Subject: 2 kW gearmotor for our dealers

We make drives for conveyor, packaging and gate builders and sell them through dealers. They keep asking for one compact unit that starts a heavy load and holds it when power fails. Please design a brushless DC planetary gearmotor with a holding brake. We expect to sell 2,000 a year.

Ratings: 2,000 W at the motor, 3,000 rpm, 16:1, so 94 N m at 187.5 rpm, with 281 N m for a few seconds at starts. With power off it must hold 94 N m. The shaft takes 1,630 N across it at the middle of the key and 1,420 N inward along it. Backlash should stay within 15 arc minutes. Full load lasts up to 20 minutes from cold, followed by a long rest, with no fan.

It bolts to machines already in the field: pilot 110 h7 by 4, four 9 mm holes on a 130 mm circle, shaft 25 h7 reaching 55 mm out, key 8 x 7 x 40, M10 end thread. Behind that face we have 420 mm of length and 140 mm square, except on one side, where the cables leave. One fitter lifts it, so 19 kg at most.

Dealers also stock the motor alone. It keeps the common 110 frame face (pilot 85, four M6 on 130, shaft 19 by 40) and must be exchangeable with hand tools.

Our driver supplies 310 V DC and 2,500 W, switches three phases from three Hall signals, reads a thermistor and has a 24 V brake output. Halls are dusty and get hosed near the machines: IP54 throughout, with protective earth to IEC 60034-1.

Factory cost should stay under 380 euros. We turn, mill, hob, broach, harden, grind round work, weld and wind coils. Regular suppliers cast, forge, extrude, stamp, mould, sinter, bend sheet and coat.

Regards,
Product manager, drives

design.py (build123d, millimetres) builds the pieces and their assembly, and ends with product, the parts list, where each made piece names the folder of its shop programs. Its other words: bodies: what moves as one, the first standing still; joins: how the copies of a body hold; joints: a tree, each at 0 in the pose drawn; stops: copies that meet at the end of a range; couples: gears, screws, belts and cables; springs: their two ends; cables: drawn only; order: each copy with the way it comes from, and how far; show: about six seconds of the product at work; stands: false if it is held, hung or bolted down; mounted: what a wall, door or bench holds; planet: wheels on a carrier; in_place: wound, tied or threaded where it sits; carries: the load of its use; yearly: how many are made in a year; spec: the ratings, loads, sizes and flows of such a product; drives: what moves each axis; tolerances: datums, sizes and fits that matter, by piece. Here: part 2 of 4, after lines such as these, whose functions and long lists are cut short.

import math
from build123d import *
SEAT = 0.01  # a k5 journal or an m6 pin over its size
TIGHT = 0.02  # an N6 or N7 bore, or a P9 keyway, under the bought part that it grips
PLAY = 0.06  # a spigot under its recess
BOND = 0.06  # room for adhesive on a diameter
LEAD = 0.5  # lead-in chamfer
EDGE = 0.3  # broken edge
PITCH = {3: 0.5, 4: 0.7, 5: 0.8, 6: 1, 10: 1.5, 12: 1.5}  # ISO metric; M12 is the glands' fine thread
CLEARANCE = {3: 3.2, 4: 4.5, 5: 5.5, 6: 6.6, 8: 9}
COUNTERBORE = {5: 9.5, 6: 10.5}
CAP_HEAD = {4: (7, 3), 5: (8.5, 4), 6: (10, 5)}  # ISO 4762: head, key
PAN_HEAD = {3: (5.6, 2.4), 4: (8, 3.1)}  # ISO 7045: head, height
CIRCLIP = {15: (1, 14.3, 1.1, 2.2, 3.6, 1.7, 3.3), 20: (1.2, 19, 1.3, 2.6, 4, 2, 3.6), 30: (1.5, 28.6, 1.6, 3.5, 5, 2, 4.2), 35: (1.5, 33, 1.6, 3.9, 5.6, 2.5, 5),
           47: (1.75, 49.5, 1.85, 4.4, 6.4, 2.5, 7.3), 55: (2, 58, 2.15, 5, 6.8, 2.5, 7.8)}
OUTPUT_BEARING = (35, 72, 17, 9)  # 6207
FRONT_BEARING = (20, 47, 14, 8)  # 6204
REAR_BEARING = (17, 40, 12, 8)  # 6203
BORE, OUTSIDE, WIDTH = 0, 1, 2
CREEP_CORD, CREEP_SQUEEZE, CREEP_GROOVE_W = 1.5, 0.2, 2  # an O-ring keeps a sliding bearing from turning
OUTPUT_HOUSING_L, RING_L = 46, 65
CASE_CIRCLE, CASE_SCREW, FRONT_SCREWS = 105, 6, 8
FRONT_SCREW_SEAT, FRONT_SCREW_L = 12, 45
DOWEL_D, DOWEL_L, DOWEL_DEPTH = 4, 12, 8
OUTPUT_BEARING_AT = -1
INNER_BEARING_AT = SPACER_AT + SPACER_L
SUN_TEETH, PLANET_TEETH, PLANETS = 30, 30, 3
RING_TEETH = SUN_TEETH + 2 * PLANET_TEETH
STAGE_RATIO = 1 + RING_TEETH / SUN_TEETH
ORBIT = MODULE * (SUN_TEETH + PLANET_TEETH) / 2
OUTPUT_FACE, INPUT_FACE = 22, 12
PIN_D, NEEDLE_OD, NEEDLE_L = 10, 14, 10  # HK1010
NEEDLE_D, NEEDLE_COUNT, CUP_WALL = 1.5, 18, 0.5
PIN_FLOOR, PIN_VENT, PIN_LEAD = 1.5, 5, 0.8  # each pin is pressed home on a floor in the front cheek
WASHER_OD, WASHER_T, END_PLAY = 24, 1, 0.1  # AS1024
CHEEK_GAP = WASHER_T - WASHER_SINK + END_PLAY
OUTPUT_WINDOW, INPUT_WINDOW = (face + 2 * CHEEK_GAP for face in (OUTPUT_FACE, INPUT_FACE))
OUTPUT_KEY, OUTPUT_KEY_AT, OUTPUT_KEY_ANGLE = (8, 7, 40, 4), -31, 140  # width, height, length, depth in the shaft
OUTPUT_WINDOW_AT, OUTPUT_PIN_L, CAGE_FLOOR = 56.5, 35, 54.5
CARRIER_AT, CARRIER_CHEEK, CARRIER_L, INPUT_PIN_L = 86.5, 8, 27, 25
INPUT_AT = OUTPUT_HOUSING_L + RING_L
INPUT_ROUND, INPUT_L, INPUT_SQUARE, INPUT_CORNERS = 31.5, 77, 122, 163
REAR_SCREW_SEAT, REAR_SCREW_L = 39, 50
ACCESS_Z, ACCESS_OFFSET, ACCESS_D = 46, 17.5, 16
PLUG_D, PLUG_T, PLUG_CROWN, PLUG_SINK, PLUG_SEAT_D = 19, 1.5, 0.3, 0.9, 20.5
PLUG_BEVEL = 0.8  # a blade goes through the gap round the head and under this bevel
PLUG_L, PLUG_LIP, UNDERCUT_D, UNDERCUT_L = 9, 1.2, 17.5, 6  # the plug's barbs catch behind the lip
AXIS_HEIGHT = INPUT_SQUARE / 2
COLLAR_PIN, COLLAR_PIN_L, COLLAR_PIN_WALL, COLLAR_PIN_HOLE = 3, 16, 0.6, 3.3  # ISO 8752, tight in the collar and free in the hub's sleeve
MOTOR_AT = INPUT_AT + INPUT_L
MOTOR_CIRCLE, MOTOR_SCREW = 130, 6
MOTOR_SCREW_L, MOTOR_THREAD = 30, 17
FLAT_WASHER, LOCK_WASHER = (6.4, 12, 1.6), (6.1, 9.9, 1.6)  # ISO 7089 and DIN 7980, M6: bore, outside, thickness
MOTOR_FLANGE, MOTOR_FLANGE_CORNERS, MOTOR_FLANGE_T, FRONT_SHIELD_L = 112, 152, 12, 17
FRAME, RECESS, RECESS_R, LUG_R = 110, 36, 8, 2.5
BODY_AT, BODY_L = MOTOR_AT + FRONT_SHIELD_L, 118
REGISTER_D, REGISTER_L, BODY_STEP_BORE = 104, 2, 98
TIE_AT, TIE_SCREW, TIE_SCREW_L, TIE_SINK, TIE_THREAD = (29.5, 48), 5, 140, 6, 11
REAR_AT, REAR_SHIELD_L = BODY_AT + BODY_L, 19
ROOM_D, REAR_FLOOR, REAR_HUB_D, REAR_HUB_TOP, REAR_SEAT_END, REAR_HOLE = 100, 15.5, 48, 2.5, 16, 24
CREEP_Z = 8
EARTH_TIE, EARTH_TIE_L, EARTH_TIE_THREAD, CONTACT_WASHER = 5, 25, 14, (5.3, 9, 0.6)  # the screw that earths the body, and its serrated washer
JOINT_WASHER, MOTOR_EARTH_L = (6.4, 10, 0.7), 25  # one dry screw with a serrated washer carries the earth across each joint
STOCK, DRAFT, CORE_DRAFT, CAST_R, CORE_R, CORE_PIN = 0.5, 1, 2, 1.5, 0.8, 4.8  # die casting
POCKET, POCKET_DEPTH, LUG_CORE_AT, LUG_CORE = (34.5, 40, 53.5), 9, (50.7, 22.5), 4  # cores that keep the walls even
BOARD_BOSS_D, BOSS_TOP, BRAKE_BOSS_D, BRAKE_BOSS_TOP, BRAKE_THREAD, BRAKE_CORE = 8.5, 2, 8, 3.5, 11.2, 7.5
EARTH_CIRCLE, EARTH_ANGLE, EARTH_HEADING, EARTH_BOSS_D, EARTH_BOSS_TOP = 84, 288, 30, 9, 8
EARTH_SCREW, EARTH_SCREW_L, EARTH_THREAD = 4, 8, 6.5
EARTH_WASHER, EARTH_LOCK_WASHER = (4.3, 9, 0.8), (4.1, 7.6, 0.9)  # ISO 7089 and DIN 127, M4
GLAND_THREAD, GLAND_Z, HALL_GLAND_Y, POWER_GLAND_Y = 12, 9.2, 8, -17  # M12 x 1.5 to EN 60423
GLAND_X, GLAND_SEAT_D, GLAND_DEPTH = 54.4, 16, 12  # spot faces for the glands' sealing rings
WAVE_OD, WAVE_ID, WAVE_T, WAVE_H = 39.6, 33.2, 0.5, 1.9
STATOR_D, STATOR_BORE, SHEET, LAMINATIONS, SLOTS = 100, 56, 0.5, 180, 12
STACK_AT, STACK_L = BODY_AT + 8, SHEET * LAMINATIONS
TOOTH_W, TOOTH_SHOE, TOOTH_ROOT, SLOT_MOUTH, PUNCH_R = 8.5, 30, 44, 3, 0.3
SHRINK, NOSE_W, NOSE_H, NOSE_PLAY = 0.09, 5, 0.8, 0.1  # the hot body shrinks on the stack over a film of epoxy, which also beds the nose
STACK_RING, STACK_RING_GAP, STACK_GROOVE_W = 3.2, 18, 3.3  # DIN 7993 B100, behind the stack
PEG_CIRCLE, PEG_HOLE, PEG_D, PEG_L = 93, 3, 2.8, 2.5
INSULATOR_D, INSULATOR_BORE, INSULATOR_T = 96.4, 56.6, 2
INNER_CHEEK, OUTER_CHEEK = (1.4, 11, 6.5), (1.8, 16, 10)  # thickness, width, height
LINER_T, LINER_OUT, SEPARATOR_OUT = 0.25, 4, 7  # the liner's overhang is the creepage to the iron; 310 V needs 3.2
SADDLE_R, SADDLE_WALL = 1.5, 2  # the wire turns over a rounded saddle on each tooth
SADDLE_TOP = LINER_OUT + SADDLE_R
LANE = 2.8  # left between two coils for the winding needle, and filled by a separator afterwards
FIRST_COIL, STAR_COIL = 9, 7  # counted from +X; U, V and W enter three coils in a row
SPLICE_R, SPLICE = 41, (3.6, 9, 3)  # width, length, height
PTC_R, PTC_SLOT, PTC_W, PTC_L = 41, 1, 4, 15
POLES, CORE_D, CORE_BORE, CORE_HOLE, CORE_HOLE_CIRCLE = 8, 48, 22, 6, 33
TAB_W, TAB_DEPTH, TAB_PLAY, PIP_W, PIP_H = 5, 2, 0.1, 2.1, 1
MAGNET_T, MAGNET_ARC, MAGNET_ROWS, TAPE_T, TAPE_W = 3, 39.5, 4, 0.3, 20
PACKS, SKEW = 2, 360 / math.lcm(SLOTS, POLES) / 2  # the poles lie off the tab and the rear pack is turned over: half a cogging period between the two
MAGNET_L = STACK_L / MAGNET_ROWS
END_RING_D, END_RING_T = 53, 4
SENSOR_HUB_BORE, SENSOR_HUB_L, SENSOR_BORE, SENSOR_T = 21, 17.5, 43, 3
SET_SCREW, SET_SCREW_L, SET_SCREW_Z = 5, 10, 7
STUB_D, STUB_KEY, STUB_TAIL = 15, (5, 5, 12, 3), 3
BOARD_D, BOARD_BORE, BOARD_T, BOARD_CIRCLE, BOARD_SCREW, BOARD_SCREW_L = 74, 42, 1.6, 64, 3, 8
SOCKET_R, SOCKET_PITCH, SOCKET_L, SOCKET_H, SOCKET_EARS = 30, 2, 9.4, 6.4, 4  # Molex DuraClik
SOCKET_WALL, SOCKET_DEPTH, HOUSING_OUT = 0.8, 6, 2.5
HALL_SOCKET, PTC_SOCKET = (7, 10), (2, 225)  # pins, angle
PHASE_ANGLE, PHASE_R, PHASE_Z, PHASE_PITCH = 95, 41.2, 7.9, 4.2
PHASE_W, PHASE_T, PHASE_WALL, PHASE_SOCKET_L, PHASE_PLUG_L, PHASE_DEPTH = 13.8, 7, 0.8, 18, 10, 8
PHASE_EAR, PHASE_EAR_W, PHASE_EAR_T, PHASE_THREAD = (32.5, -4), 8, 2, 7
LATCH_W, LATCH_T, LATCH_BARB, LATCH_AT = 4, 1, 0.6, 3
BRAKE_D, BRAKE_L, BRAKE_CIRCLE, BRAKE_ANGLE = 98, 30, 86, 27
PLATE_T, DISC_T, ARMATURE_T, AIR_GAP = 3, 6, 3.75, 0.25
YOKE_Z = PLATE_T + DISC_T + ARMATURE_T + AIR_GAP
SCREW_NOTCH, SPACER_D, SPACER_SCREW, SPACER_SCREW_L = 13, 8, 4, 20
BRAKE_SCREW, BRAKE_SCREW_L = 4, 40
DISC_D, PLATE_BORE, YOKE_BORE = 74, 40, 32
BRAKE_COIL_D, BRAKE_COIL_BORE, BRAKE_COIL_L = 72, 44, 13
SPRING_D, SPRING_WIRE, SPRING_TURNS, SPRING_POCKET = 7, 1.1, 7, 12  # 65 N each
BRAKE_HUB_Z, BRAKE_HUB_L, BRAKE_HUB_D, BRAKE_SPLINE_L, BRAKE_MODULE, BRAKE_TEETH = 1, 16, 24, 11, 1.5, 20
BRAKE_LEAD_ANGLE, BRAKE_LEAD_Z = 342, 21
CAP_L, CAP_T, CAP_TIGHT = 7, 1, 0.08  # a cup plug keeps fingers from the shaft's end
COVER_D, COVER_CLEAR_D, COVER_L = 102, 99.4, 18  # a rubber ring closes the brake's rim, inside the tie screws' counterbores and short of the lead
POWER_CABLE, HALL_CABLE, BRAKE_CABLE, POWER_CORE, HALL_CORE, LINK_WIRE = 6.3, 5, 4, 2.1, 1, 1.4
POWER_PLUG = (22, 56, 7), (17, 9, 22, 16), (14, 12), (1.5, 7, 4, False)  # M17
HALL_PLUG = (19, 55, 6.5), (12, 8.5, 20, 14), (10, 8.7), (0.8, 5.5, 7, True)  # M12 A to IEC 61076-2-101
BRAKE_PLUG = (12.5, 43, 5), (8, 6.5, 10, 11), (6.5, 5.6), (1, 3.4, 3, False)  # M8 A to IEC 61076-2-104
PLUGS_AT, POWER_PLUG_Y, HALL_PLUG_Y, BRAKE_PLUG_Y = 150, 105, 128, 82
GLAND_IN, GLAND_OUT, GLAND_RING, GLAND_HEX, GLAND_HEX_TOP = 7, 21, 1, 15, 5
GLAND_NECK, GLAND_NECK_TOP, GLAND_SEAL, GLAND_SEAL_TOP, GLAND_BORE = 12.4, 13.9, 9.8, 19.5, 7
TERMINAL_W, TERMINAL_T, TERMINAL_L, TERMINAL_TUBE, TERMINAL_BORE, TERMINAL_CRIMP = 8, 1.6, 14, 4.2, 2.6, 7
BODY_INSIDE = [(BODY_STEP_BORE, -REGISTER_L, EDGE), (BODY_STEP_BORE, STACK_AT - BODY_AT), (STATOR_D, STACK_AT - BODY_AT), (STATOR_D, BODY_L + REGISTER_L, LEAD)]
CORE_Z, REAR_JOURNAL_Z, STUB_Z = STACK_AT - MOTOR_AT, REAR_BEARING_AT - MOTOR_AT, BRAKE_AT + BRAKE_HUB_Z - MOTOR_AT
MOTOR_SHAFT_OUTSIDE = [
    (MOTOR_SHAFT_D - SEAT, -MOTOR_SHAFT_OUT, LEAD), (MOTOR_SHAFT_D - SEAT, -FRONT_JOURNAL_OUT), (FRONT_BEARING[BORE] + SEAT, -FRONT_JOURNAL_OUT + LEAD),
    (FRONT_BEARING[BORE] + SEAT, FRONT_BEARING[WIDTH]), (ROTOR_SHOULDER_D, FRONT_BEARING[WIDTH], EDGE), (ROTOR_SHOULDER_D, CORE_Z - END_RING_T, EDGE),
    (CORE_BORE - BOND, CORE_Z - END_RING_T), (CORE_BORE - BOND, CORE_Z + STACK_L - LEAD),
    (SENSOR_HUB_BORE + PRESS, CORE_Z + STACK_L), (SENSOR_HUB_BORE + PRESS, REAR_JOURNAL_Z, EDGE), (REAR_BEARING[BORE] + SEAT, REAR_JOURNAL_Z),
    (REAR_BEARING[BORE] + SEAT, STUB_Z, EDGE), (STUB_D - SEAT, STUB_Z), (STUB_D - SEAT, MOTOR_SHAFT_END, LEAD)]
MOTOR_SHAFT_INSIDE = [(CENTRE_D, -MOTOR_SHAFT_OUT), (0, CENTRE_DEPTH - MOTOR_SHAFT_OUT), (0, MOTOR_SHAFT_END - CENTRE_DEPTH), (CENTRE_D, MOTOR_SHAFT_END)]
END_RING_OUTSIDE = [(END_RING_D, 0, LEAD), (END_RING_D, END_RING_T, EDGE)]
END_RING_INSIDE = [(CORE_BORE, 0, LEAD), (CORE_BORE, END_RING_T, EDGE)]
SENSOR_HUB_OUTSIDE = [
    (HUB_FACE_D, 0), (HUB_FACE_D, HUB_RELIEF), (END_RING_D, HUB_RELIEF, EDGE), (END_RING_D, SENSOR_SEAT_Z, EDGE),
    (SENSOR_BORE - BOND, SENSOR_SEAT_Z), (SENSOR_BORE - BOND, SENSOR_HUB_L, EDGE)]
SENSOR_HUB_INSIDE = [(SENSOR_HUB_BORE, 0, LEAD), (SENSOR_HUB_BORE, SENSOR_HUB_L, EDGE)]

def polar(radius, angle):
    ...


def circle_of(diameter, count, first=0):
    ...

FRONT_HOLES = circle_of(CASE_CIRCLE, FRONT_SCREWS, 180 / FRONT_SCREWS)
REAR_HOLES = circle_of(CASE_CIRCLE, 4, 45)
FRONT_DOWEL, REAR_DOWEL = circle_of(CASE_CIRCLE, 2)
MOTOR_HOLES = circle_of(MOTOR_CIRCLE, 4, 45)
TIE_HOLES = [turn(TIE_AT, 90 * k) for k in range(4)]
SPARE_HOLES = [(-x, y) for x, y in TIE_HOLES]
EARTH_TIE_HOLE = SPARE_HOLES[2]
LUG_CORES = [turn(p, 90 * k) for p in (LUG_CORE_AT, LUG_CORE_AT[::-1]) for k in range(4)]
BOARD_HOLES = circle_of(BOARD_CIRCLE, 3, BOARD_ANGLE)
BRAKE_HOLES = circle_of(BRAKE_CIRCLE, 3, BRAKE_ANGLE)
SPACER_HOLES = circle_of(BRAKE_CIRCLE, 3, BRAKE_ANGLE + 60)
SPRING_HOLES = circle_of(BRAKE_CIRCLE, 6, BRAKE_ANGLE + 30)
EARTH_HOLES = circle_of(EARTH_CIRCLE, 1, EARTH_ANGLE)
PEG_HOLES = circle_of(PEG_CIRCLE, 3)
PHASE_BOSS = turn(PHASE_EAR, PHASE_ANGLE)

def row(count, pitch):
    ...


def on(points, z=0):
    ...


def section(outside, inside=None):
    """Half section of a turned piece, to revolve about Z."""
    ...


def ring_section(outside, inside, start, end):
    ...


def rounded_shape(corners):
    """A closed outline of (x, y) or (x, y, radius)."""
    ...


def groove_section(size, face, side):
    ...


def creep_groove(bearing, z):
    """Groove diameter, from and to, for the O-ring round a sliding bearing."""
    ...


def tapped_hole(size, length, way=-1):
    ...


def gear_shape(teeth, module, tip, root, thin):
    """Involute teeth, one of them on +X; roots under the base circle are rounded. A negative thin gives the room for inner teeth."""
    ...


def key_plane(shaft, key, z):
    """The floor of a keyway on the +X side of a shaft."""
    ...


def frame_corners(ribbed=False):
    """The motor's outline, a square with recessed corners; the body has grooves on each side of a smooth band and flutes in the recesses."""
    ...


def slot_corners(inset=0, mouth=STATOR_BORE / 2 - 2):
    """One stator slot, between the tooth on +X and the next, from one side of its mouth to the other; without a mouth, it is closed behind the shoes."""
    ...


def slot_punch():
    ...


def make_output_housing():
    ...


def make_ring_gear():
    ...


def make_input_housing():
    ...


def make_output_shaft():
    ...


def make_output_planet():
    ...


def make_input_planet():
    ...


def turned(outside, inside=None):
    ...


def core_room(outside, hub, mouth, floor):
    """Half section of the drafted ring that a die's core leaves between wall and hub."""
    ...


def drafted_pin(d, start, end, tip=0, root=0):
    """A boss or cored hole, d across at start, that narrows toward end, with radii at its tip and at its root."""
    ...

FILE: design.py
def rear_shield_casting():
    back, seat = REAR_SHIELD_L + STOCK, REAR_BEARING[OUTSIDE] - 2 * STOCK
    with BuildPart() as casting:
        with BuildSketch(Plane.XY.offset(-STOCK)):
            add(rounded_shape(frame_corners()))
        extrude(amount=back + STOCK, taper=DRAFT)
        revolve(core_room(ROOM_D, REAR_HUB_D, -STOCK, REAR_FLOOR), Axis.Z, mode=Mode.SUBTRACT)
        add(drafted_pin(REAR_HUB_D + 2, -STOCK, REAR_HUB_TOP), mode=Mode.SUBTRACT)
        add(drafted_pin(seat, REAR_HUB_TOP, REAR_SEAT_END - STOCK, CORE_R), mode=Mode.SUBTRACT)
        add(drafted_pin(REAR_HOLE - 2 * STOCK, REAR_SEAT_END - STOCK, back), mode=Mode.SUBTRACT)
        with Locations(BOARD_HOLES):
            add(drafted_pin(BOARD_BOSS_D, REAR_FLOOR, BOSS_TOP - STOCK, root=CORE_R))
        with Locations(EARTH_HOLES):
            add(drafted_pin(EARTH_BOSS_D, REAR_FLOOR, EARTH_BOSS_TOP, root=CORE_R))
        with Locations(PHASE_BOSS):
            add(drafted_pin(BRAKE_BOSS_D, REAR_FLOOR, EARTH_BOSS_TOP, root=CORE_R))
        with Locations(BRAKE_HOLES):
            add(drafted_pin(BRAKE_BOSS_D, REAR_FLOOR, BRAKE_BOSS_TOP, CORE_R, CORE_R))
            add(drafted_pin(BRAKE_SCREW - PITCH[BRAKE_SCREW] - EDGE, back, REAR_SHIELD_L - BRAKE_CORE, CORE_R), mode=Mode.SUBTRACT)
        with Locations(TIE_HOLES + SPARE_HOLES):
            add(drafted_pin(CORE_PIN, -STOCK, REAR_SHIELD_L - TIE_SINK - 1, CORE_R), mode=Mode.SUBTRACT)
        with Locations([p for p in LUG_CORES if math.dist(p, (GLAND_X, POWER_GLAND_Y)) > GLAND_THREAD]):  # none beside the gland's thread
            add(drafted_pin(LUG_CORE, -STOCK, REAR_SHIELD_L - TIE_SINK - 1, CORE_R), mode=Mode.SUBTRACT)
        with Locations([*TIE_HOLES, EARTH_TIE_HOLE]):
            add(drafted_pin(COUNTERBORE[TIE_SCREW] - STOCK, back, REAR_SHIELD_L - TIE_SINK + STOCK, CORE_R), mode=Mode.SUBTRACT)
    return casting.part


REAR_SHIELD_REGISTER = [(REGISTER_D, REGISTER_L + LEAD), (REGISTER_D, 0, LEAD)]
CREEP_GROOVE = creep_groove(REAR_BEARING, CREEP_Z)
REAR_SHIELD_INSIDE = [(REAR_BEARING[OUTSIDE], REAR_HUB_TOP, LEAD), (REAR_BEARING[OUTSIDE], REAR_SEAT_END), (REAR_HOLE, REAR_SEAT_END), (REAR_HOLE, REAR_SHIELD_L)]


def make_rear_shield():
    free, past = BRAKE_CIRCLE, MOTOR_FLANGE_CORNERS
    with BuildPart() as shield:
        add(rear_shield_casting())
        faces = [(REAR_HUB_D + 2, REAR_HUB_TOP), (REAR_HUB_D + 2, BOSS_TOP), (free, BOSS_TOP), (free, REAR_SHIELD_REGISTER[0][1])] + REAR_SHIELD_REGISTER + [(past, 0), (past, REAR_SHIELD_L)]
        revolve(section(faces, REAR_SHIELD_INSIDE), Axis.Z, mode=Mode.INTERSECT)
        revolve(ring_section(CREEP_GROOVE[0], REAR_HOLE, *CREEP_GROOVE[1:]), Axis.Z, mode=Mode.SUBTRACT)
        with Locations(on([*TIE_HOLES, EARTH_TIE_HOLE], REAR_SHIELD_L)):
            CounterBoreHole(CLEARANCE[TIE_SCREW] / 2, COUNTERBORE[TIE_SCREW] / 2, TIE_SINK)
        with Locations(on(BRAKE_HOLES, REAR_SHIELD_L)):
            add(tapped_hole(BRAKE_SCREW, BRAKE_THREAD), mode=Mode.SUBTRACT)
        with Locations(on(BOARD_HOLES, BOSS_TOP)):
            add(tapped_hole(BOARD_SCREW, BOARD_SCREW_L, 1), mode=Mode.SUBTRACT)
        with Locations(on(EARTH_HOLES, EARTH_BOSS_TOP)):
            add(tapped_hole(EARTH_SCREW, EARTH_THREAD, 1), mode=Mode.SUBTRACT)
        with Locations((*PHASE_BOSS, EARTH_BOSS_TOP)):
            add(tapped_hole(BOARD_SCREW, PHASE_THREAD, 1), mode=Mode.SUBTRACT)
        for d, deep in ((GLAND_SEAT_D, FRAME / 2 - GLAND_X), (GLAND_THREAD, GLAND_DEPTH)):
            with BuildSketch(Plane.YZ.offset(FRAME / 2)):
                with Locations((HALL_GLAND_Y, GLAND_Z), (POWER_GLAND_Y, GLAND_Z)):
                    Circle(d / 2)
            extrude(amount=-deep, mode=Mode.SUBTRACT)
    return shield.part


BODY_ENDS = [(REGISTER_D - PLAY, -REGISTER_L, LEAD), (REGISTER_D - PLAY, 0), (MOTOR_FLANGE_CORNERS, 0), (MOTOR_FLANGE_CORNERS, BODY_L), (REGISTER_D - PLAY, BODY_L), (REGISTER_D - PLAY, BODY_L + REGISTER_L, LEAD)]


def nose_shape(play=0):
    """The stator's nose on +X; with play, its groove in the body."""
    with BuildSketch() as nose:
        with Locations((STATOR_D / 2 + NOSE_H + play, 0)):
            RectangleRounded(NOSE_W, NOSE_W + 2 * play, PUNCH_R, align=(Align.MAX, Align.CENTER))
    return nose.sketch


BODY_PORTS = [(p, EARTH_TIE - PITCH[EARTH_TIE] if p == EARTH_TIE_HOLE else CLEARANCE[TIE_SCREW]) for p in TIE_HOLES + SPARE_HOLES]
STACK_END = STACK_AT + STACK_L
STACK_GROOVE = (STATOR_D + STACK_RING, STACK_END - BODY_AT, STACK_END - BODY_AT + STACK_GROOVE_W)


def make_motor_body():
    with BuildPart() as body:
        with BuildSketch(Plane.XY.offset(-REGISTER_L)):
            add(rounded_shape(frame_corners(ribbed=True)))
            for port, d in BODY_PORTS:
                with Locations(port):
                    Circle(d / 2, mode=Mode.SUBTRACT)
            add(nose_shape(NOSE_PLAY), mode=Mode.SUBTRACT)
        extrude(amount=BODY_L + 2 * REGISTER_L)
        revolve(section(BODY_ENDS, BODY_INSIDE), Axis.Z, mode=Mode.INTERSECT)
        revolve(ring_section(STACK_GROOVE[0], BODY_STEP_BORE, *STACK_GROOVE[1:]), Axis.Z, mode=Mode.SUBTRACT)
        with Locations((*EARTH_TIE_HOLE, BODY_L)):
            Hole(EARTH_TIE / 2, EARTH_TIE_THREAD)
    return body.part


def make_stator_lamination():
    with BuildPart() as lamination:
        with BuildSketch():
            Circle((STATOR_D + SHRINK) / 2)
            add(nose_shape())
            Circle(STATOR_BORE / 2, mode=Mode.SUBTRACT)
            with PolarLocations(0, SLOTS):
                add(rounded_shape(slot_punch()), mode=Mode.SUBTRACT)
            with Locations(PEG_HOLES):
                Circle(PEG_HOLE / 2, mode=Mode.SUBTRACT)
        extrude(amount=SHEET)
    return lamination.part


def make_end_insulator():
    """Covers the stack's end; on each tooth a cored saddle carries the coil between two cheeks, and three pegs clock it."""
    with BuildPart() as saddle:
        with BuildSketch(Plane.YZ.offset(TOOTH_SHOE - LEAD)):
            top = TOOTH_W / 2 - (SADDLE_TOP - INSULATOR_T) * math.tan(math.radians(DRAFT))
            add(rounded_shape([(TOOTH_W / 2, INSULATOR_T), (top, SADDLE_TOP, SADDLE_R), (-top, SADDLE_TOP, SADDLE_R), (-TOOTH_W / 2, INSULATOR_T)]))
        extrude(amount=TOOTH_ROOT - TOOTH_SHOE + 2 * LEAD, dir=(1, 0, 0))
    with BuildPart() as insulator:
        with BuildSketch():
            Circle(INSULATOR_D / 2)
            Circle(INSULATOR_BORE / 2, mode=Mode.SUBTRACT)
            with PolarLocations(0, SLOTS):
                add(rounded_shape(slot_punch()), mode=Mode.SUBTRACT)
        extrude(amount=INSULATOR_T)
        for (thick, wide, high), middle in ((INNER_CHEEK, TOOTH_SHOE - INNER_CHEEK[0] / 2), (OUTER_CHEEK, TOOTH_ROOT + OUTER_CHEEK[0] / 2)):
            with BuildSketch(Plane.XY.offset(INSULATOR_T)):
                with PolarLocations(middle, SLOTS):
                    Rectangle(thick, wide)
            extrude(amount=high, taper=DRAFT)
        with PolarLocations(0, SLOTS):
            add(saddle.part)
        with BuildSketch():
            with PolarLocations((TOOTH_SHOE + TOOTH_ROOT) / 2, SLOTS):
                Rectangle(TOOTH_ROOT - TOOTH_SHOE - 2 * LEAD, TOOTH_W - 2 * SADDLE_WALL)
        extrude(amount=SADDLE_TOP - SADDLE_WALL, taper=CORE_DRAFT, mode=Mode.SUBTRACT)
        with Locations(PEG_HOLES):
            add(drafted_pin(PEG_D, 0, -PEG_L))
    return insulator.part


def make_slot_liner():
    """After winding, its flaps are folded shut behind the slot's mouth."""
    with BuildPart() as liner:
        with BuildSketch(Plane.XY.offset(-LINER_OUT)):
            add(rounded_shape([(*c, PUNCH_R) for c in slot_corners(0, None)]))
            Polygon(*slot_corners(LINER_T, None), align=None, mode=Mode.SUBTRACT)
        extrude(amount=STACK_L + 2 * LINER_OUT)
    return liner.part


def make_phase_separator():
    """A folded channel on +X that fills the needle's lane and shuts it behind the slot's mouth."""
    near, far = ((u / math.cos(math.radians(180 / SLOTS))) for u in (TOOTH_SHOE + LINER_T, TOOTH_ROOT - LINER_T - LEAD))
    with BuildPart() as separator:
        with BuildSketch(Plane.XY.offset(-SEPARATOR_OUT)):
            for inset, mode in ((0, Mode.ADD), (LINER_T, Mode.SUBTRACT)):
                with Locations((near + inset, 0)):
                    Rectangle(far - near, LANE - 2 * inset, align=(Align.MIN, Align.CENTER), mode=mode)
        extrude(amount=STACK_L + 2 * SEPARATOR_OUT)
    return separator.part


def make_thermistor():
    with BuildPart() as bead:
        with BuildSketch():
            RectangleRounded(PTC_W, LANE - 2 * LINER_T, LEAD)
        extrude(amount=-PTC_L)
    return bead.part


def make_splice():
    """A flattened crimp in its sleeve."""
    wide, long, high = SPLICE
    with BuildPart() as splice:
        with BuildSketch(Plane.XZ):
            RectangleRounded(wide, high, LEAD, align=(Align.CENTER, Align.MIN))
        extrude(amount=long / 2, both=True)
    return splice.part


def coil_build(u):
    """How thick the winding lies on its tooth at the radius u."""
    return u * math.tan(math.radians(180 / SLOTS)) - LANE / 2 / math.cos(math.radians(180 / SLOTS)) - TOOTH_W / 2 - LINER_T


def make_coil():
    """31 turns of 1.06 wire, laid in rows on one tooth."""
    wide, long = TOOTH_W + 2 * LINER_T, STACK_L + 2 * SADDLE_TOP
    with BuildPart() as coil:
        for u in (TOOTH_SHOE + LINER_T, TOOTH_ROOT - LINER_T):
            with BuildSketch(Plane.YZ.offset(u)):
                with Locations((0, STACK_L / 2)):
                    RectangleRounded(wide + 2 * coil_build(u), long + 2 * coil_build(u), SADDLE_R + coil_build(u))
        loft(ruled=True)
        with BuildSketch(Plane.YZ):
            with Locations((0, STACK_L / 2)):
                RectangleRounded(wide, long, SADDLE_R)
        extrude(amount=STATOR_D / 2, mode=Mode.SUBTRACT)
    return coil.part


STUB_KEY_Z = STUB_Z + BRAKE_HUB_L / 2


def make_motor_shaft():
    with BuildPart() as shaft:
        revolve(section(MOTOR_SHAFT_OUTSIDE, MOTOR_SHAFT_INSIDE), Axis.Z)
        revolve(groove_section(FRONT_BEARING[BORE], 0, -1), Axis.Z, mode=Mode.SUBTRACT)
        revolve(groove_section(STUB_D, STUB_Z + BRAKE_HUB_L, 1), Axis.Z, mode=Mode.SUBTRACT)
        with BuildSketch(Plane((CORE_BORE / 2 - TAB_DEPTH, 0, 0), x_dir=(0, 0, 1), z_dir=(1, 0, 0))):  # for the laminations' tabs
            SlotCenterPoint(((CORE_Z + REAR_JOURNAL_Z) / 2, 0), (CORE_Z, 0), TAB_W)
        extrude(amount=2 * TAB_DEPTH, mode=Mode.SUBTRACT)
        with BuildSketch(key_plane(STUB_D, STUB_KEY, STUB_KEY_Z)):
            SlotOverall(STUB_KEY[2], STUB_KEY[0] - TIGHT)
        extrude(amount=STUB_KEY[1], mode=Mode.SUBTRACT)
    return shaft.part


def make_rotor_lamination():
    with BuildPart() as lamination:
        with BuildSketch():
            Circle(CORE_D / 2)
            with PolarLocations(CORE_D / 2, POLES, 180 / POLES + SKEW / 2):  # pips between the magnets
                RectangleRounded(2 * PIP_H, PIP_W, PUNCH_R)
            with PolarLocations(CORE_HOLE_CIRCLE / 2, POLES, SKEW / 2):
                Circle(CORE_HOLE / 2, mode=Mode.SUBTRACT)
            Circle(CORE_BORE / 2, mode=Mode.SUBTRACT)
            with Locations((CORE_BORE / 2, 0)):
                RectangleRounded(2 * (TAB_DEPTH - TAB_PLAY), TAB_W - TAB_PLAY, PUNCH_R)
        extrude(amount=SHEET)
    return lamination.part


def make_rotor_magnet():
    with BuildPart() as magnet:
        revolve(Rot(0, 0, -MAGNET_ARC / 2) * ring_section(CORE_D + 2 * MAGNET_T, CORE_D + BOND, 0, MAGNET_L), Axis.Z, MAGNET_ARC)
    return magnet.part


def make_magnet_band():
    return turned([(CORE_D + 2 * (MAGNET_T + TAPE_T), z) for z in (0, TAPE_W)], [(CORE_D + 2 * MAGNET_T, z) for z in (0, TAPE_W)])


def make_end_ring():
    return turned(END_RING_OUTSIDE, END_RING_INSIDE)


def make_sensor_hub():
    """Closes the rotor core at the rear, takes the balancing drill and carries the sensor magnet; a set screw in the shaft's groove holds it when it is hot."""
    with BuildPart() as hub:
        revolve(section(SENSOR_HUB_OUTSIDE, SENSOR_HUB_INSIDE), Axis.Z)
        with BuildSketch(Plane.YZ):
            with Locations((0, SET_SCREW_Z)):
                Circle(SET_SCREW / 2)
        extrude(amount=END_RING_D / 2, mode=Mode.SUBTRACT)
    return hub.part


def make_sensor_magnet():
    return turned([(END_RING_D, 0), (END_RING_D, SENSOR_T, EDGE)], [(SENSOR_BORE, 0, LEAD), (SENSOR_BORE, SENSOR_T)])


def make_hall_board():
    with BuildPart() as board:
        with BuildSketch():
            Circle(BOARD_D / 2)
            Circle(BOARD_BORE / 2, mode=Mode.SUBTRACT)
            with Locations(BOARD_HOLES):
                Circle(CLEARANCE[BOARD_SCREW] / 2, mode=Mode.SUBTRACT)
        extrude(amount=BOARD_T)
    return board.part


def housing_shape(pins):
    """The section of a lead housing, with its keying rib."""
    with BuildSketch(Plane.YZ) as shape:
        with Locations((0, SOCKET_WALL)):
            Rectangle(SOCKET_PITCH * (pins + 1), SOCKET_H - 2 * SOCKET_WALL, align=(Align.CENTER, Align.MIN))
            Rectangle(SOCKET_PITCH, SOCKET_H - SOCKET_WALL, align=(Align.CENTER, Align.MIN))
    return shape.sketch


def make_board_socket(pins):
    """Side-entry header, soldered on z = 0; its mouth looks along +X."""
    with BuildPart() as socket:
        Box(SOCKET_L, SOCKET_PITCH * pins + SOCKET_EARS, SOCKET_H, align=(Align.CENTER, Align.CENTER, Align.MIN))
        add(make_lead_housing(pins), mode=Mode.SUBTRACT)
    return socket.part


def make_lead_housing(pins):
    with BuildPart() as housing:
        extrude(Pos(SOCKET_L / 2 - SOCKET_DEPTH, 0, 0) * housing_shape(pins), SOCKET_DEPTH + HOUSING_OUT, dir=(1, 0, 0))
    return housing.part


def phase_nose():
    """The plug's nose, keyed by one cut corner; the halves meet on y = 0."""
    across, long = PHASE_T / 2 - PHASE_WALL, PHASE_W / 2 - PHASE_WALL
    with BuildPart() as nose:
        with BuildSketch(Plane.XZ):
            Polygon((-across, -long), (across, -long), (across, long - 2 * PHASE_WALL), (across - 2 * PHASE_WALL, long), (-across, long), align=None)
        extrude(amount=PHASE_DEPTH, dir=(0, -1, 0))
    return nose.part

def phase_half(long):
    """A housing from y = 0, with a bore for each lead at its far end."""
    with BuildPart() as half:
        with BuildSketch(Plane.XZ):
            RectangleRounded(PHASE_T, PHASE_W, LEAD)
        extrude(amount=long, dir=(0, 1, 0))
        with BuildSketch(Plane.XZ.offset(-long)):
            with Locations([(0, z) for z in row(3, PHASE_PITCH)]):
                Circle(POWER_CORE / 2 + EDGE)
        extrude(amount=-math.copysign(PHASE_PITCH, long), dir=(0, 1, 0), mode=Mode.SUBTRACT)
    return half.part


def make_phase_socket():
    x, y = PHASE_EAR[0] - PHASE_R, PHASE_EAR[1]
    with BuildPart() as socket:
        add(phase_half(-PHASE_SOCKET_L))
        with BuildSketch(Plane.XY.offset(EARTH_BOSS_TOP - PHASE_Z)):  # the ear that is screwed to the shield
            with Locations((x, y)):
                Circle(PHASE_EAR_W / 2)
                Rectangle(-x, PHASE_EAR_W, align=(Align.MIN, Align.CENTER))
                Circle(CLEARANCE[BOARD_SCREW] / 2, mode=Mode.SUBTRACT)
        extrude(amount=-PHASE_EAR_T)
        with BuildSketch(Plane.YZ):  # the barb that the latch catches
            Polygon((0, -PHASE_W / 2), (-LATCH_AT, -PHASE_W / 2), (-LATCH_AT, -PHASE_W / 2 - LATCH_BARB), align=None)
        extrude(amount=LATCH_W / 2, both=True)
        add(phase_nose(), mode=Mode.SUBTRACT)
    return socket.part


def make_phase_plug():
    side, tip = -PHASE_W / 2, -LATCH_AT - END_PLAY - 2 * LATCH_T
    under = side - LATCH_BARB - END_PLAY
    with BuildPart() as plug:
        add(phase_half(PHASE_PLUG_L))
        add(phase_nose())
        with BuildSketch(Plane.YZ):  # the latch
            Polygon((PHASE_PLUG_L, side), (PHASE_PLUG_L - 2 * LATCH_T, side), (PHASE_PLUG_L - 2 * LATCH_T, under), (tip + 2 * LATCH_T, under), (tip + 2 * LATCH_T, side - END_PLAY),
                    (tip, under), (tip, under - LATCH_T), (PHASE_PLUG_L, under - LATCH_T), align=None)
        extrude(amount=LATCH_W / 2, both=True)
    return plug.part


# ---- Brake
def brake_plate(thickness, spacer_hole, notched_spacers):
    with BuildPart() as plate:
        revolve(section([(BRAKE_D, 0, EDGE), (BRAKE_D, thickness, EDGE)], [(PLATE_BORE, 0), (PLATE_BORE, thickness)]), Axis.Z)
        with BuildSketch():
            with PolarLocations(BRAKE_D / 2, 3, BRAKE_ANGLE):
                SlotOverall(BRAKE_D - BRAKE_CIRCLE + CLEARANCE[BRAKE_SCREW] + 4, SCREW_NOTCH)
            with PolarLocations(BRAKE_CIRCLE / 2, 3, BRAKE_ANGLE + 60):
                Circle(spacer_hole / 2)
                if notched_spacers:
                    Rectangle(BRAKE_D - BRAKE_CIRCLE, spacer_hole, align=(Align.MIN, Align.CENTER))
        extrude(amount=thickness, mode=Mode.SUBTRACT)
    return plate.part


def spacer_screw_section(length):
    return section([(2 * SPACER_SCREW, 0), (SPACER_SCREW, SPACER_SCREW / 2), (SPACER_SCREW, length)])


def make_brake_plate():
    with BuildPart() as plate:
        add(brake_plate(PLATE_T, SPACER_SCREW, False))
        with Locations(SPACER_HOLES):
            add(make_brake_spacer_screw(), mode=Mode.SUBTRACT)
    return plate.part


def make_brake_armature():
    return brake_plate(ARMATURE_T, SPACER_D + 0.1, True)


def make_brake_spacer():
    return turned([(SPACER_D, 0), (SPACER_D, YOKE_Z - PLATE_T)], [(SPACER_SCREW, 0), (SPACER_SCREW, YOKE_Z - PLATE_T)])


def make_brake_spacer_screw():
    with BuildPart() as screw:
        revolve(spacer_screw_section(SPACER_SCREW_L), Axis.Z)
    return screw.part


def brake_spline(play):
    return gear_shape(BRAKE_TEETH, BRAKE_MODULE, BRAKE_MODULE * (BRAKE_TEETH + 1) + 4 * play, BRAKE_MODULE * (BRAKE_TEETH - 1) + 4 * play, -play)


def make_brake_disc():
    with BuildPart() as disc:
        revolve(section([(DISC_D, 0, EDGE), (DISC_D, DISC_T, EDGE)]), Axis.Z)
        extrude(brake_spline(0.05), DISC_T, dir=(0, 0, 1), mode=Mode.SUBTRACT)
    return disc.part


def make_brake_hub():
    wide, high, _, sunk = STUB_KEY
    with BuildPart() as hub:
        extrude(brake_spline(0), BRAKE_SPLINE_L, dir=(0, 0, 1))
        revolve(section([(BRAKE_HUB_D, 0), (BRAKE_HUB_D, BRAKE_HUB_L, LEAD)]), Axis.Z)
        revolve(section([(STUB_D + 2 * LEAD, 0), (STUB_D, LEAD), (STUB_D, BRAKE_HUB_L)]), Axis.Z, mode=Mode.SUBTRACT)
        Box(STUB_D / 2 + high - sunk + EDGE, wide, BRAKE_HUB_L, align=(Align.MIN, Align.CENTER, Align.MIN), mode=Mode.SUBTRACT)
    return hub.part


def make_brake_yoke():
    long = BRAKE_L - YOKE_Z
    with BuildPart() as yoke:
        revolve(section([(BRAKE_D, 0, LEAD), (BRAKE_D, long, LEAD)], [(YOKE_BORE, 0, LEAD), (YOKE_BORE, long, LEAD)]), Axis.Z)
        revolve(ring_section(BRAKE_COIL_D, BRAKE_COIL_BORE, 0, BRAKE_COIL_L), Axis.Z, mode=Mode.SUBTRACT)
        with Locations(BRAKE_HOLES):
            Hole(CLEARANCE[BRAKE_SCREW] / 2)
        with Locations(SPRING_HOLES):
            Hole((SPRING_D + 0.5) / 2, SPRING_POCKET)
        with Locations(SPACER_HOLES):
            Hole(SPACER_SCREW / 2, SPACER_SCREW_L - YOKE_Z + 2)
        with BuildSketch(Plane((0, 0, BRAKE_LEAD_Z - YOKE_Z), z_dir=(*polar(1, BRAKE_LEAD_ANGLE), 0)).offset(BRAKE_COIL_D / 2 - 1)):
            Circle(BRAKE_CABLE / 2 + 0.25)
        extrude(amount=BRAKE_D / 2, mode=Mode.SUBTRACT)
    return yoke.part


def make_brake_coil():
    return turned([(BRAKE_COIL_D, LEAD), (BRAKE_COIL_D, BRAKE_COIL_L)], [(BRAKE_COIL_BORE, LEAD), (BRAKE_COIL_BORE, BRAKE_COIL_L)])


def make_brake_cover_ring():
    """It grips the counter plate and the magnet body, and clears the armature between them."""
    grip, far = BRAKE_D - CAP_TIGHT, YOKE_Z + LEAD
    return turned([(COVER_D, 0), (COVER_D, COVER_L, LEAD)], [(grip, 0), (grip, PLATE_T), (COVER_CLEAR_D, PLATE_T), (COVER_CLEAR_D, far), (grip, far), (grip, COVER_L)])


def make_brake_spring():
    fitted = SPRING_POCKET + AIR_GAP
    with BuildPart() as spring:
        with BuildLine() as wire:
            Helix(fitted / SPRING_TURNS, fitted, (SPRING_D - SPRING_WIRE) / 2)
        with BuildSketch(Plane(wire.line @ 0, z_dir=wire.line % 0)):
            Circle(SPRING_WIRE / 2)
        sweep(is_frenet=True)
        Box(2 * SPRING_D, 2 * SPRING_D, fitted, align=(Align.CENTER, Align.CENTER, Align.MIN), mode=Mode.INTERSECT)
    return spring.part


# ---- Standard parts
def bearing_sizes(bearing):
    """Ball, pitch circle, the inner ring's land, the outer ring's land and its seal recess, the seals' depth and thickness."""
    bore, outside, width, _ = bearing
    span = outside - bore
    return 0.3 * span, (bore + outside) / 2, bore + 0.32 * span, outside - 0.32 * span, outside - 0.25 * span, 0.03 * width, 0.08 * width


def make_bearing_outer(bearing):
    _, outside, width, _ = bearing
    ball, circle, _, land, recess, sunk, thick = bearing_sizes(bearing)
    step, corner = sunk + thick, min(0.06 * width, 1)
    with BuildPart() as ring:
        revolve(section([(outside, 0, corner), (outside, width, corner)], [(recess, 0), (recess, step), (land, step), (land, width - step), (recess, width - step), (recess, width)]), Axis.Z)
        with Locations((0, 0, width / 2)):
            Torus(circle / 2, ball / 2, mode=Mode.SUBTRACT)
    return ring.part


def make_bearing_inner(bearing):
    bore, _, width, _ = bearing
    ball, circle, land, *_ = bearing_sizes(bearing)
    corner = min(0.06 * width, 1)
    with BuildPart() as ring:
        revolve(section([(land, 0), (land, width)], [(bore, 0, corner), (bore, width, corner)]), Axis.Z)
        with Locations((0, 0, width / 2)):
            Torus(circle / 2, ball / 2, mode=Mode.SUBTRACT)
    return ring.part


def make_bearing_balls(bearing):
    _, _, width, count = bearing
    ball, circle, *_ = bearing_sizes(bearing)
    with BuildPart() as balls:
        with Locations((0, 0, width / 2)), PolarLocations(circle / 2, count):
            Sphere(ball / 2 - 0.01, rotation=(0, 0, 180))
        revolve(ring_section(circle + 0.3 * ball, circle - 0.3 * ball, width / 2 - 0.1 * ball, width / 2 + 0.1 * ball), Axis.Z)
    return balls.part


def make_bearing_seals(bearing):
    _, _, land, _, recess, sunk, thick = bearing_sizes(bearing)
    with BuildPart() as seals:
        for z in (sunk, bearing[WIDTH] - sunk - thick):
            revolve(ring_section(recess, land + 0.1, z, z + thick), Axis.Z)
    return seals.part


def make_needle_cup():
    with BuildPart() as cup:
        Cylinder(NEEDLE_OD / 2, NEEDLE_L)
        fillet(cup.edges().filter_by(GeomType.CIRCLE), 0.8 * CUP_WALL)
        Cylinder(NEEDLE_OD / 2 - CUP_WALL, NEEDLE_L - 2 * CUP_WALL, mode=Mode.SUBTRACT)
        Cylinder(PIN_D / 2 + 0.2 * NEEDLE_D, NEEDLE_L, mode=Mode.SUBTRACT)
    return Pos(0, 0, NEEDLE_L / 2) * cup.part


def make_needles():
    middle, room = (PIN_D + NEEDLE_D) / 2, NEEDLE_L - 2 * CUP_WALL
    with BuildPart() as needles:
        Cylinder(middle + 0.25 * NEEDLE_D, room - 0.2)
        Cylinder(middle - 0.2 * NEEDLE_D, room, mode=Mode.SUBTRACT)
        with PolarLocations(middle, NEEDLE_COUNT):
            Cylinder(NEEDLE_D / 2 - 0.01, room - 0.4 * NEEDLE_D - 0.6)
    return Pos(0, 0, NEEDLE_L / 2) * needles.part


def make_washer(bore, outside, thickness):
    return turned([(outside, 0), (outside, thickness)], [(bore, 0), (bore, thickness)])


def make_lock_washer(sizes):
    with BuildPart() as washer:
        add(make_washer(*sizes))
        Box(sizes[OUTSIDE], LEAD, sizes[WIDTH], align=(Align.MIN, Align.CENTER, Align.MIN), mode=Mode.SUBTRACT)
    return washer.part


def make_pin(d, length, lead=LEAD):
    return turned([(d, 0, lead), (d, length, EDGE)])


def make_spring_pin():
    bore = COLLAR_PIN - 2 * COLLAR_PIN_WALL
    with BuildPart() as pin:
        revolve(section([(COLLAR_PIN, 0, EDGE), (COLLAR_PIN, COLLAR_PIN_L, EDGE)], [(bore, 0), (bore, COLLAR_PIN_L)]), Axis.Z)
        Box(COLLAR_PIN, EDGE, COLLAR_PIN_L, align=(Align.MIN, Align.CENTER, Align.MIN), mode=Mode.SUBTRACT)
    return pin.part


def make_stack_ring():
    gap = math.degrees(2 * math.asin(STACK_RING_GAP / STATOR_D))
    with BuildPart() as ring:
        Torus(STATOR_D / 2, STACK_RING / 2, major_angle=360 - gap, rotation=(0, 0, gap / 2), align=None)
    return ring.part


def make_key(key):
    wide, high, long, _ = key
    with BuildPart() as bar:
        with BuildSketch():
            SlotOverall(long, wide)
        extrude(amount=high)
        chamfer(bar.edges().group_by(Axis.Z)[0] + bar.edges().group_by(Axis.Z)[-1], EDGE)
    return bar.part


def make_shaft_circlip(size):
    thick, groove, _, wide, lug, hole, gap = CIRCLIP[size]
    inner, across = groove / 2, gap / 2 + hole
    with BuildPart() as ring:
        with BuildSketch() as flat:
            with Locations((0, 0.2 * wide)):
                Circle(inner + 0.8 * wide)
            with Locations((-across, -0.6 * inner), (across, -0.6 * inner)):
                Rectangle(2 * hole, inner + lug, align=(Align.CENTER, Align.MAX))
            Circle(inner + lug, mode=Mode.INTERSECT)
            Circle(inner, mode=Mode.SUBTRACT)
            Rectangle(gap, inner + 2 * lug, align=(Align.CENTER, Align.MAX), mode=Mode.SUBTRACT)
            fillet(flat.vertices(), 0.15 * wide)
            with Locations([(side * across, -math.sqrt((inner + lug - hole) ** 2 - across**2)) for side in (-1, 1)]):
                Circle(hole / 2, mode=Mode.SUBTRACT)
        extrude(amount=thick)
    return ring.part


def make_bore_circlip(size):
    thick, groove, _, wide, lug, hole, gap = CIRCLIP[size]
    outer, across = groove / 2, gap / 2 + hole
    reach = outer - lug + hole
    with BuildPart() as ring:
        with BuildSketch():
            Circle(outer + wide)
            with Locations((0, -0.2 * wide)):
                Circle(outer - 0.8 * wide, mode=Mode.SUBTRACT)
            eyes = [(side * across, -math.sqrt(reach**2 - across**2)) for side in (-1, 1)]
            with Locations([(x, y - lug + hole) for x, y in eyes]):
                SlotOverall(2 * lug, 2 * hole, rotation=90)
            Circle(outer, mode=Mode.INTERSECT)
            Rectangle(gap, 2 * outer, align=(Align.CENTER, Align.MAX), mode=Mode.SUBTRACT)
            with Locations(eyes):
                Circle(hole / 2, mode=Mode.SUBTRACT)
        extrude(amount=thick)
    return ring.part


def make_wave_washer():
    wave = (WAVE_H - WAVE_T) / 2
    rims = [Edge.make_spline([(*polar(d / 2, a), wave + wave * math.cos(math.radians(3 * a))) for a in range(0, 360, 10)], periodic=True) for d in (WAVE_ID, WAVE_OD)]
    with BuildPart() as washer:
        extrude(Face.make_surface_from_curves(*rims), amount=WAVE_T, dir=(0, 0, 1))
    return washer.part


def make_cap_screw(size, length):
    head, key = CAP_HEAD[size]
    with BuildPart() as screw:
        revolve(section([(size, -length, 0.1 * size), (size, 0), (head, 0), (head, size, 0.08 * size)]), Axis.Z)
        with BuildSketch(Plane.XY.offset(size)):
            RegularPolygon(key / 2, 6, major_radius=False)
        extrude(amount=-0.55 * size, mode=Mode.SUBTRACT)
    return screw.part


def make_pan_screw(size, length):
    head, high = PAN_HEAD[size]
    with BuildPart() as screw:
        revolve(section([(size, -length, 0.12 * size), (size, 0), (head, 0), (head, high)]), Axis.Z)
        fillet(screw.edges().sort_by(Axis.Z)[-1], 0.5 * high)
        with BuildSketch(Plane.XY.offset(high)):
            Rectangle(0.5 * head, 0.12 * head)
            Rectangle(0.12 * head, 0.5 * head)
        extrude(amount=-0.55 * high, mode=Mode.SUBTRACT)
    return screw.part


def make_set_screw(size, length):
    with BuildPart() as screw:
        revolve(section([(size, -length, 0.12 * size), (size, 0)]), Axis.Z)
        with BuildSketch():
            RegularPolygon(size / 4, 6, major_radius=False)
        extrude(amount=-0.4 * length, mode=Mode.SUBTRACT)
    return screw.part


def make_creep_ring(bearing):
    with BuildPart() as ring:
        Torus((bearing[OUTSIDE] + CREEP_CORD) / 2, CREEP_CORD / 2)
    return ring.part


def make_brake_cap():
    outside = YOKE_BORE + CAP_TIGHT
    return turned([(outside, 0, 2 * LEAD), (outside, CAP_L)], [(0, 0), (0, CAP_T), (outside - 2 * CAP_T, CAP_T, LEAD), (outside - 2 * CAP_T, CAP_L)])


def make_access_plug():
    """Six barbed fingers under a crowned head."""
    shank, barb, barb_z, bore, fingers, slot = ACCESS_D - 0.1, ACCESS_D + 0.72, -3.8, 13.6, 6, 1.8
    crown = (PLUG_D**2 / 4 + PLUG_CROWN**2) / (2 * PLUG_CROWN)
    with BuildPart() as plug:
        with BuildSketch(Plane.XZ):
            with BuildLine():
                Polyline([(d / 2, z) for d, z in ((0, PLUG_T), (0, 0), (bore, 0), (bore, -PLUG_L), (shank - 1, -PLUG_L), (barb, barb_z), (shank, -0.4), (shank, 0),
                                                     (PLUG_D - 2 * PLUG_BEVEL, 0), (PLUG_D, PLUG_BEVEL), (PLUG_D, PLUG_T - PLUG_CROWN))])
                RadiusArc((0, PLUG_T), (PLUG_D / 2, PLUG_T - PLUG_CROWN), crown)
            make_face()
        revolve(axis=Axis.Z)
        with BuildSketch(Plane.XY.offset(-0.8)):
            with PolarLocations(ACCESS_D / 2, fingers):
                Rectangle(ACCESS_D / 2, slot)
        extrude(amount=-PLUG_L, mode=Mode.SUBTRACT)
    return plug.part


def gland_hexagon(start, end):
    with BuildPart() as hexagon:
        with BuildSketch(Plane.XY.offset(start)):
            RegularPolygon(GLAND_HEX / 2, 6, major_radius=False)
        extrude(amount=end - start)
    return hexagon.part


def make_gland_body():
    with BuildPart() as body:
        add(gland_hexagon(GLAND_RING, GLAND_HEX_TOP))
        revolve(section([(GLAND_THREAD, -GLAND_IN, 0.7), (GLAND_THREAD, GLAND_RING), (GLAND_NECK, GLAND_RING), (GLAND_NECK, GLAND_NECK_TOP)]), Axis.Z)
        revolve(section([(GLAND_BORE + 0.8, -GLAND_IN), (GLAND_BORE + 0.8, GLAND_HEX_TOP), (GLAND_SEAL, GLAND_HEX_TOP), (GLAND_SEAL, GLAND_NECK_TOP)]), Axis.Z, mode=Mode.SUBTRACT)
    return body.part


def make_gland_seals():
    """The sleeve, which the dome nut closes on the cable, and the ring under the hexagon."""
    with BuildPart() as seals:
        revolve(section([(GLAND_SEAL - 0.1, GLAND_HEX_TOP), (GLAND_SEAL - 0.1, GLAND_NECK_TOP + 0.8), (GLAND_BORE + 1.2, GLAND_SEAL_TOP)], [(GLAND_BORE, GLAND_HEX_TOP), (GLAND_BORE, GLAND_SEAL_TOP)]), Axis.Z)
        revolve(ring_section(GLAND_HEX, GLAND_THREAD + 0.2, 0, GLAND_RING), Axis.Z)
    return seals.part


def make_gland_nut():
    low, mouth = GLAND_HEX_TOP + 1, GLAND_BORE + 1.4
    with BuildPart() as nut:
        revolve(section([(GLAND_HEX - 0.6, low), (GLAND_HEX - 0.6, GLAND_OUT)]), Axis.Z)
        fillet(nut.edges().sort_by(Axis.Z)[-1], 2.8)
        add(gland_hexagon(low, GLAND_NECK_TOP - 0.5))
        revolve(section([(GLAND_NECK + 0.1, low), (GLAND_NECK + 0.1, GLAND_NECK_TOP + 0.2), (GLAND_SEAL, GLAND_NECK_TOP + 0.9), (mouth, GLAND_SEAL_TOP), (mouth, GLAND_OUT)]), Axis.Z, mode=Mode.SUBTRACT)
    return nut.part


def make_earth_terminal():
    with BuildPart() as terminal:
        with BuildSketch():
            Circle(TERMINAL_W / 2)
            Rectangle(TERMINAL_W / 2, TERMINAL_W, align=(Align.MIN, Align.CENTER))
            Rectangle(TERMINAL_L - TERMINAL_CRIMP + 1, TERMINAL_TUBE, align=(Align.MIN, Align.CENTER))
            Circle(EARTH_WASHER[BORE] / 2, mode=Mode.SUBTRACT)
        extrude(amount=TERMINAL_T)
        for d, mode in ((TERMINAL_TUBE, Mode.ADD), (TERMINAL_BORE, Mode.SUBTRACT)):
            with BuildSketch(Plane((TERMINAL_L, 0, TERMINAL_TUBE / 2), z_dir=(-1, 0, 0))):
                Circle(d / 2)
            extrude(amount=TERMINAL_CRIMP, mode=mode)
    return terminal.part


def plug_pins(plug, play=0):
    pin, circle, count, middle = plug[3]
    with BuildSketch() as pins:
        with Locations(circle_of(circle, count, 90 + 180 / count) + [(0, 0)] * middle):
            Circle(pin / 2 + play)
    return pins.sketch


def make_plug_body(plug):
    """The pins look along -Z from a keyed cup; the cable enters at the far end."""
    (d, long, cable), (_, reach, _, ring), (cup, bore), _ = plug
    with BuildPart() as body:
        revolve(section([(cup, 0.4), (cup, ring + 0.1), (d, ring + 0.1), (d, long - 10), (d - 1.6, long - 10), (d - 1.6, long, LEAD)],
                        [(bore, 0.4), (bore, reach + 0.5), (0, reach + 0.5), (0, ring + 1), (0, long)]), Axis.Z)
        with Locations((0, 0, long)):
            Hole(cable / 2, 12)
        with Locations((0, bore / 2, 0.4)):
            Box(0.7, 0.5, reach + 0.5, align=(Align.CENTER, Align.CENTER, Align.MIN))
        extrude(plug_pins(plug, 0.03), ring, dir=(0, 0, 1), mode=Mode.SUBTRACT)
    return body.part


def make_plug_ring(plug):
    _, (thread, reach, grip, long), (cup, _), _ = plug
    with BuildPart() as ring:
        revolve(section([(thread, 0, 0.4), (thread, reach), (grip, reach), (grip, long)], [(cup + 0.2, 0), (cup + 0.2, long)]), Axis.Z)
        with BuildSketch(Plane.XY.offset(reach)):
            with PolarLocations(grip / 2, 24, 7.5):
                Rectangle(0.7, 0.7)
        extrude(amount=long - reach, mode=Mode.SUBTRACT)
    return ring.part


def make_plug_pins(plug):
    with BuildPart() as pins:
        extrude(Pos(0, 0, 1.5) * plug_pins(plug), plug[1][3] - 1.5, dir=(0, 0, 1))
    return pins.part


# ---- Places
CENTRE_LINE = Plane((0, 0, AXIS_HEIGHT), x_dir=(0, 1, 0), z_dir=(1, 0, 0)).location
FLIP = Rot(180, 0, 0)


def at(x, angle=0, off=(0, 0)):
    """A place on the centre line, or beside it, x behind the mounting face."""
    return CENTRE_LINE * Pos(*off, x) * Rot(0, 0, angle)


def head(radius):
    """How far back the coil heads reach at a radius."""
    return STACK_END + SADDLE_TOP + coil_build(radius)


def sun_angle(carrier):
    return STAGE_RATIO * carrier + 180 / SUN_TEETH


def planet_seats(carrier):
    """The place and the angle of each planet, for a carrier's angle."""
    return [(polar(ORBIT, a), a * (1 - RING_TEETH / PLANET_TEETH)) for a in (carrier + 360 * k / PLANETS for k in range(PLANETS))]


CARRIER_ANGLE = sun_angle(OUTPUT_KEY_ANGLE)
OUTPUT_SEATS, INPUT_SEATS = planet_seats(OUTPUT_KEY_ANGLE), planet_seats(CARRIER_ANGLE)
INPUT_WINDOW_AT = CARRIER_AT + CARRIER_CHEEK
OUTPUT_PLANET_AT, INPUT_PLANET_AT = (x + CHEEK_GAP for x in (OUTPUT_WINDOW_AT, INPUT_WINDOW_AT))
NEEDLE_PLACES = [at(OUTPUT_PLANET_AT + OUTPUT_FACE / 2 + z, 0, p) for p, _ in OUTPUT_SEATS for z in (-NEEDLE_L - END_PLAY, END_PLAY)] + [at(INPUT_PLANET_AT + (INPUT_FACE - NEEDLE_L) / 2, 0, p) for p, _ in INPUT_SEATS]
WASHER_PLACES = [at(x + z, 0, p) for x, wide, seats in ((OUTPUT_WINDOW_AT, OUTPUT_WINDOW, OUTPUT_SEATS), (INPUT_WINDOW_AT, INPUT_WINDOW, INPUT_SEATS)) for p, _ in seats for z in (END_PLAY, wide - END_PLAY - WASHER_T)]
OUTPUT_BEARING_PLACES = [at(OUTPUT_BEARING_AT), at(INNER_BEARING_AT)]
GLAND_PLACES = [at(REAR_AT + GLAND_Z, 0, (GLAND_X, y)) * Rot(0, 90, 0) * Rot(0, 0, 90) for y in (POWER_GLAND_Y, HALL_GLAND_Y)]
HALL_SOCKET_PLACE, PTC_SOCKET_PLACE = (at(REAR_AT + BOSS_TOP, angle, polar(SOCKET_R, angle)) for _, angle in (HALL_SOCKET, PTC_SOCKET))
PHASE_PLACE = at(REAR_AT + PHASE_Z, PHASE_ANGLE, polar(PHASE_R, PHASE_ANGLE))
PTC_ANGLE, PTC_END = (PTC_SLOT + 0.5) * 360 / SLOTS, STACK_END - PTC_L
PACK_SHEETS, PACK_ROWS = LAMINATIONS // PACKS, MAGNET_ROWS // PACKS
ROTOR_PLACES = [at(STACK_AT + k * SHEET) if k < PACK_SHEETS else at(STACK_AT + (k + 1) * SHEET) * FLIP for k in range(LAMINATIONS)]
MAGNET_PLACES = [at(STACK_AT + n * MAGNET_L, 360 * k / POLES + (SKEW if n < PACK_ROWS else -SKEW) / 2) for n in range(MAGNET_ROWS) for k in range(POLES)]
SPLICE_ANGLES = [360 * k / SLOTS for k in (FIRST_COIL, FIRST_COIL + 1, FIRST_COIL + 2, STAR_COIL)]
SPLICE_PLACES = [at(head(SPLICE_R), angle, polar(SPLICE_R, angle)) * Rot(0, -180 / SLOTS, 0) for angle in SPLICE_ANGLES]
EARTH_PLACE = at(REAR_AT + EARTH_BOSS_TOP, EARTH_HEADING, EARTH_HOLES[0]) * FLIP
POWER_END, HALL_END, BRAKE_END = ([PLUGS_AT, y, max(body[0], ring[2]) / 2] for (body, ring, *_), y in ((POWER_PLUG, POWER_PLUG_Y), (HALL_PLUG, HALL_PLUG_Y), (BRAKE_PLUG, BRAKE_PLUG_Y)))
POWER_PLACE, HALL_PLACE, BRAKE_PLACE = (Pos(*end) * Rot(0, 90, 0) * Pos(0, 0, -plug[0][1]) for plug, end in ((POWER_PLUG, POWER_END), (HALL_PLUG, HALL_END), (BRAKE_PLUG, BRAKE_END)))
CIRCLIP_ANGLE = -35

if __name__ == "__main__":
    output_planet, input_planet = make_output_planet(), make_input_planet()
    output_pin, input_pin, dowel = make_pin(PIN_D, OUTPUT_PIN_L, PIN_LEAD), make_pin(PIN_D, INPUT_PIN_L, PIN_LEAD), make_pin(DOWEL_D + SEAT, DOWEL_L)
    needle_cup, needles, thrust_washer = make_needle_cup(), make_needles(), make_washer(PIN_D + 0.1, WASHER_OD, WASHER_T)
    output_outer, output_inner, output_balls, output_seals = (make(OUTPUT_BEARING) for make in (make_bearing_outer, make_bearing_inner, make_bearing_balls, make_bearing_seals))
    front_screw, rear_screw = make_cap_screw(CASE_SCREW, FRONT_SCREW_L), make_cap_screw(CASE_SCREW, REAR_SCREW_L)
    motor_screw, tie_screw = make_cap_screw(MOTOR_SCREW, MOTOR_SCREW_L), make_cap_screw(TIE_SCREW, TIE_SCREW_L)
    brake_screw, board_screw = make_cap_screw(BRAKE_SCREW, BRAKE_SCREW_L), make_pan_screw(BOARD_SCREW, BOARD_SCREW_L)
    flat_washer, lock_washer = make_washer(*FLAT_WASHER), make_lock_washer(LOCK_WASHER)
    contact_washer, joint_washer = make_washer(*CONTACT_WASHER), make_washer(*JOINT_WASHER)
    stator_lamination, rotor_lamination = make_stator_lamination(), make_rotor_lamination()
    insulator, liner, coil, separator, splice = make_end_insulator(), make_slot_liner(), make_coil(), make_phase_separator(), make_splice()
    magnet, band = make_rotor_magnet(), make_magnet_band()
    gland_body, gland_seals, gland_nut = make_gland_body(), make_gland_seals(), make_gland_nut()
    brake_spring, brake_spacer, spacer_screw = make_brake_spring(), make_brake_spacer(), make_brake_spacer_screw()

    assembly = Compound(children=[
        at(0) * make_output_housing(),  # Output housing-1
        at(OUTPUT_HOUSING_L) * make_ring_gear(),  # Ring gear-1
        at(INPUT_AT) * make_input_housing(),  # Input housing-1
        *[at(x - DOWEL_L / 2, 0, p) * dowel for x, p in ((OUTPUT_HOUSING_L, FRONT_DOWEL), (INPUT_AT, REAR_DOWEL))],  # Dowel
        *[at(FRONT_SCREW_SEAT, 0, p) * FLIP * front_screw for p in FRONT_HOLES[1:]],  # Front screw
        *[at(INPUT_AT + REAR_SCREW_SEAT, 0, p) * rear_screw for p in REAR_HOLES[1:]],  # Rear screw
        *[at(x, 0, p) * joint_washer for x, p in ((FRONT_SCREW_SEAT - JOINT_WASHER[WIDTH], FRONT_HOLES[0]), (INPUT_AT + REAR_SCREW_SEAT, REAR_HOLES[0]), (MOTOR_AT + MOTOR_FLANGE_T, MOTOR_HOLES[0]))],  # Joint washer
        at(FRONT_SCREW_SEAT - JOINT_WASHER[WIDTH], 0, FRONT_HOLES[0]) * FLIP * front_screw,  # Front earth screw-1
        at(INPUT_AT + REAR_SCREW_SEAT + JOINT_WASHER[WIDTH], 0, REAR_HOLES[0]) * rear_screw,  # Rear earth screw-1
        at(INPUT_AT + ACCESS_Z, 0, (ACCESS_OFFSET, INPUT_SQUARE / 2 - PLUG_SINK)) * Rot(-90, 0, 0) * make_access_plug(),  # Access plug-1
        at(0, OUTPUT_KEY_ANGLE) * make_output_shaft(),  # Output shaft-1
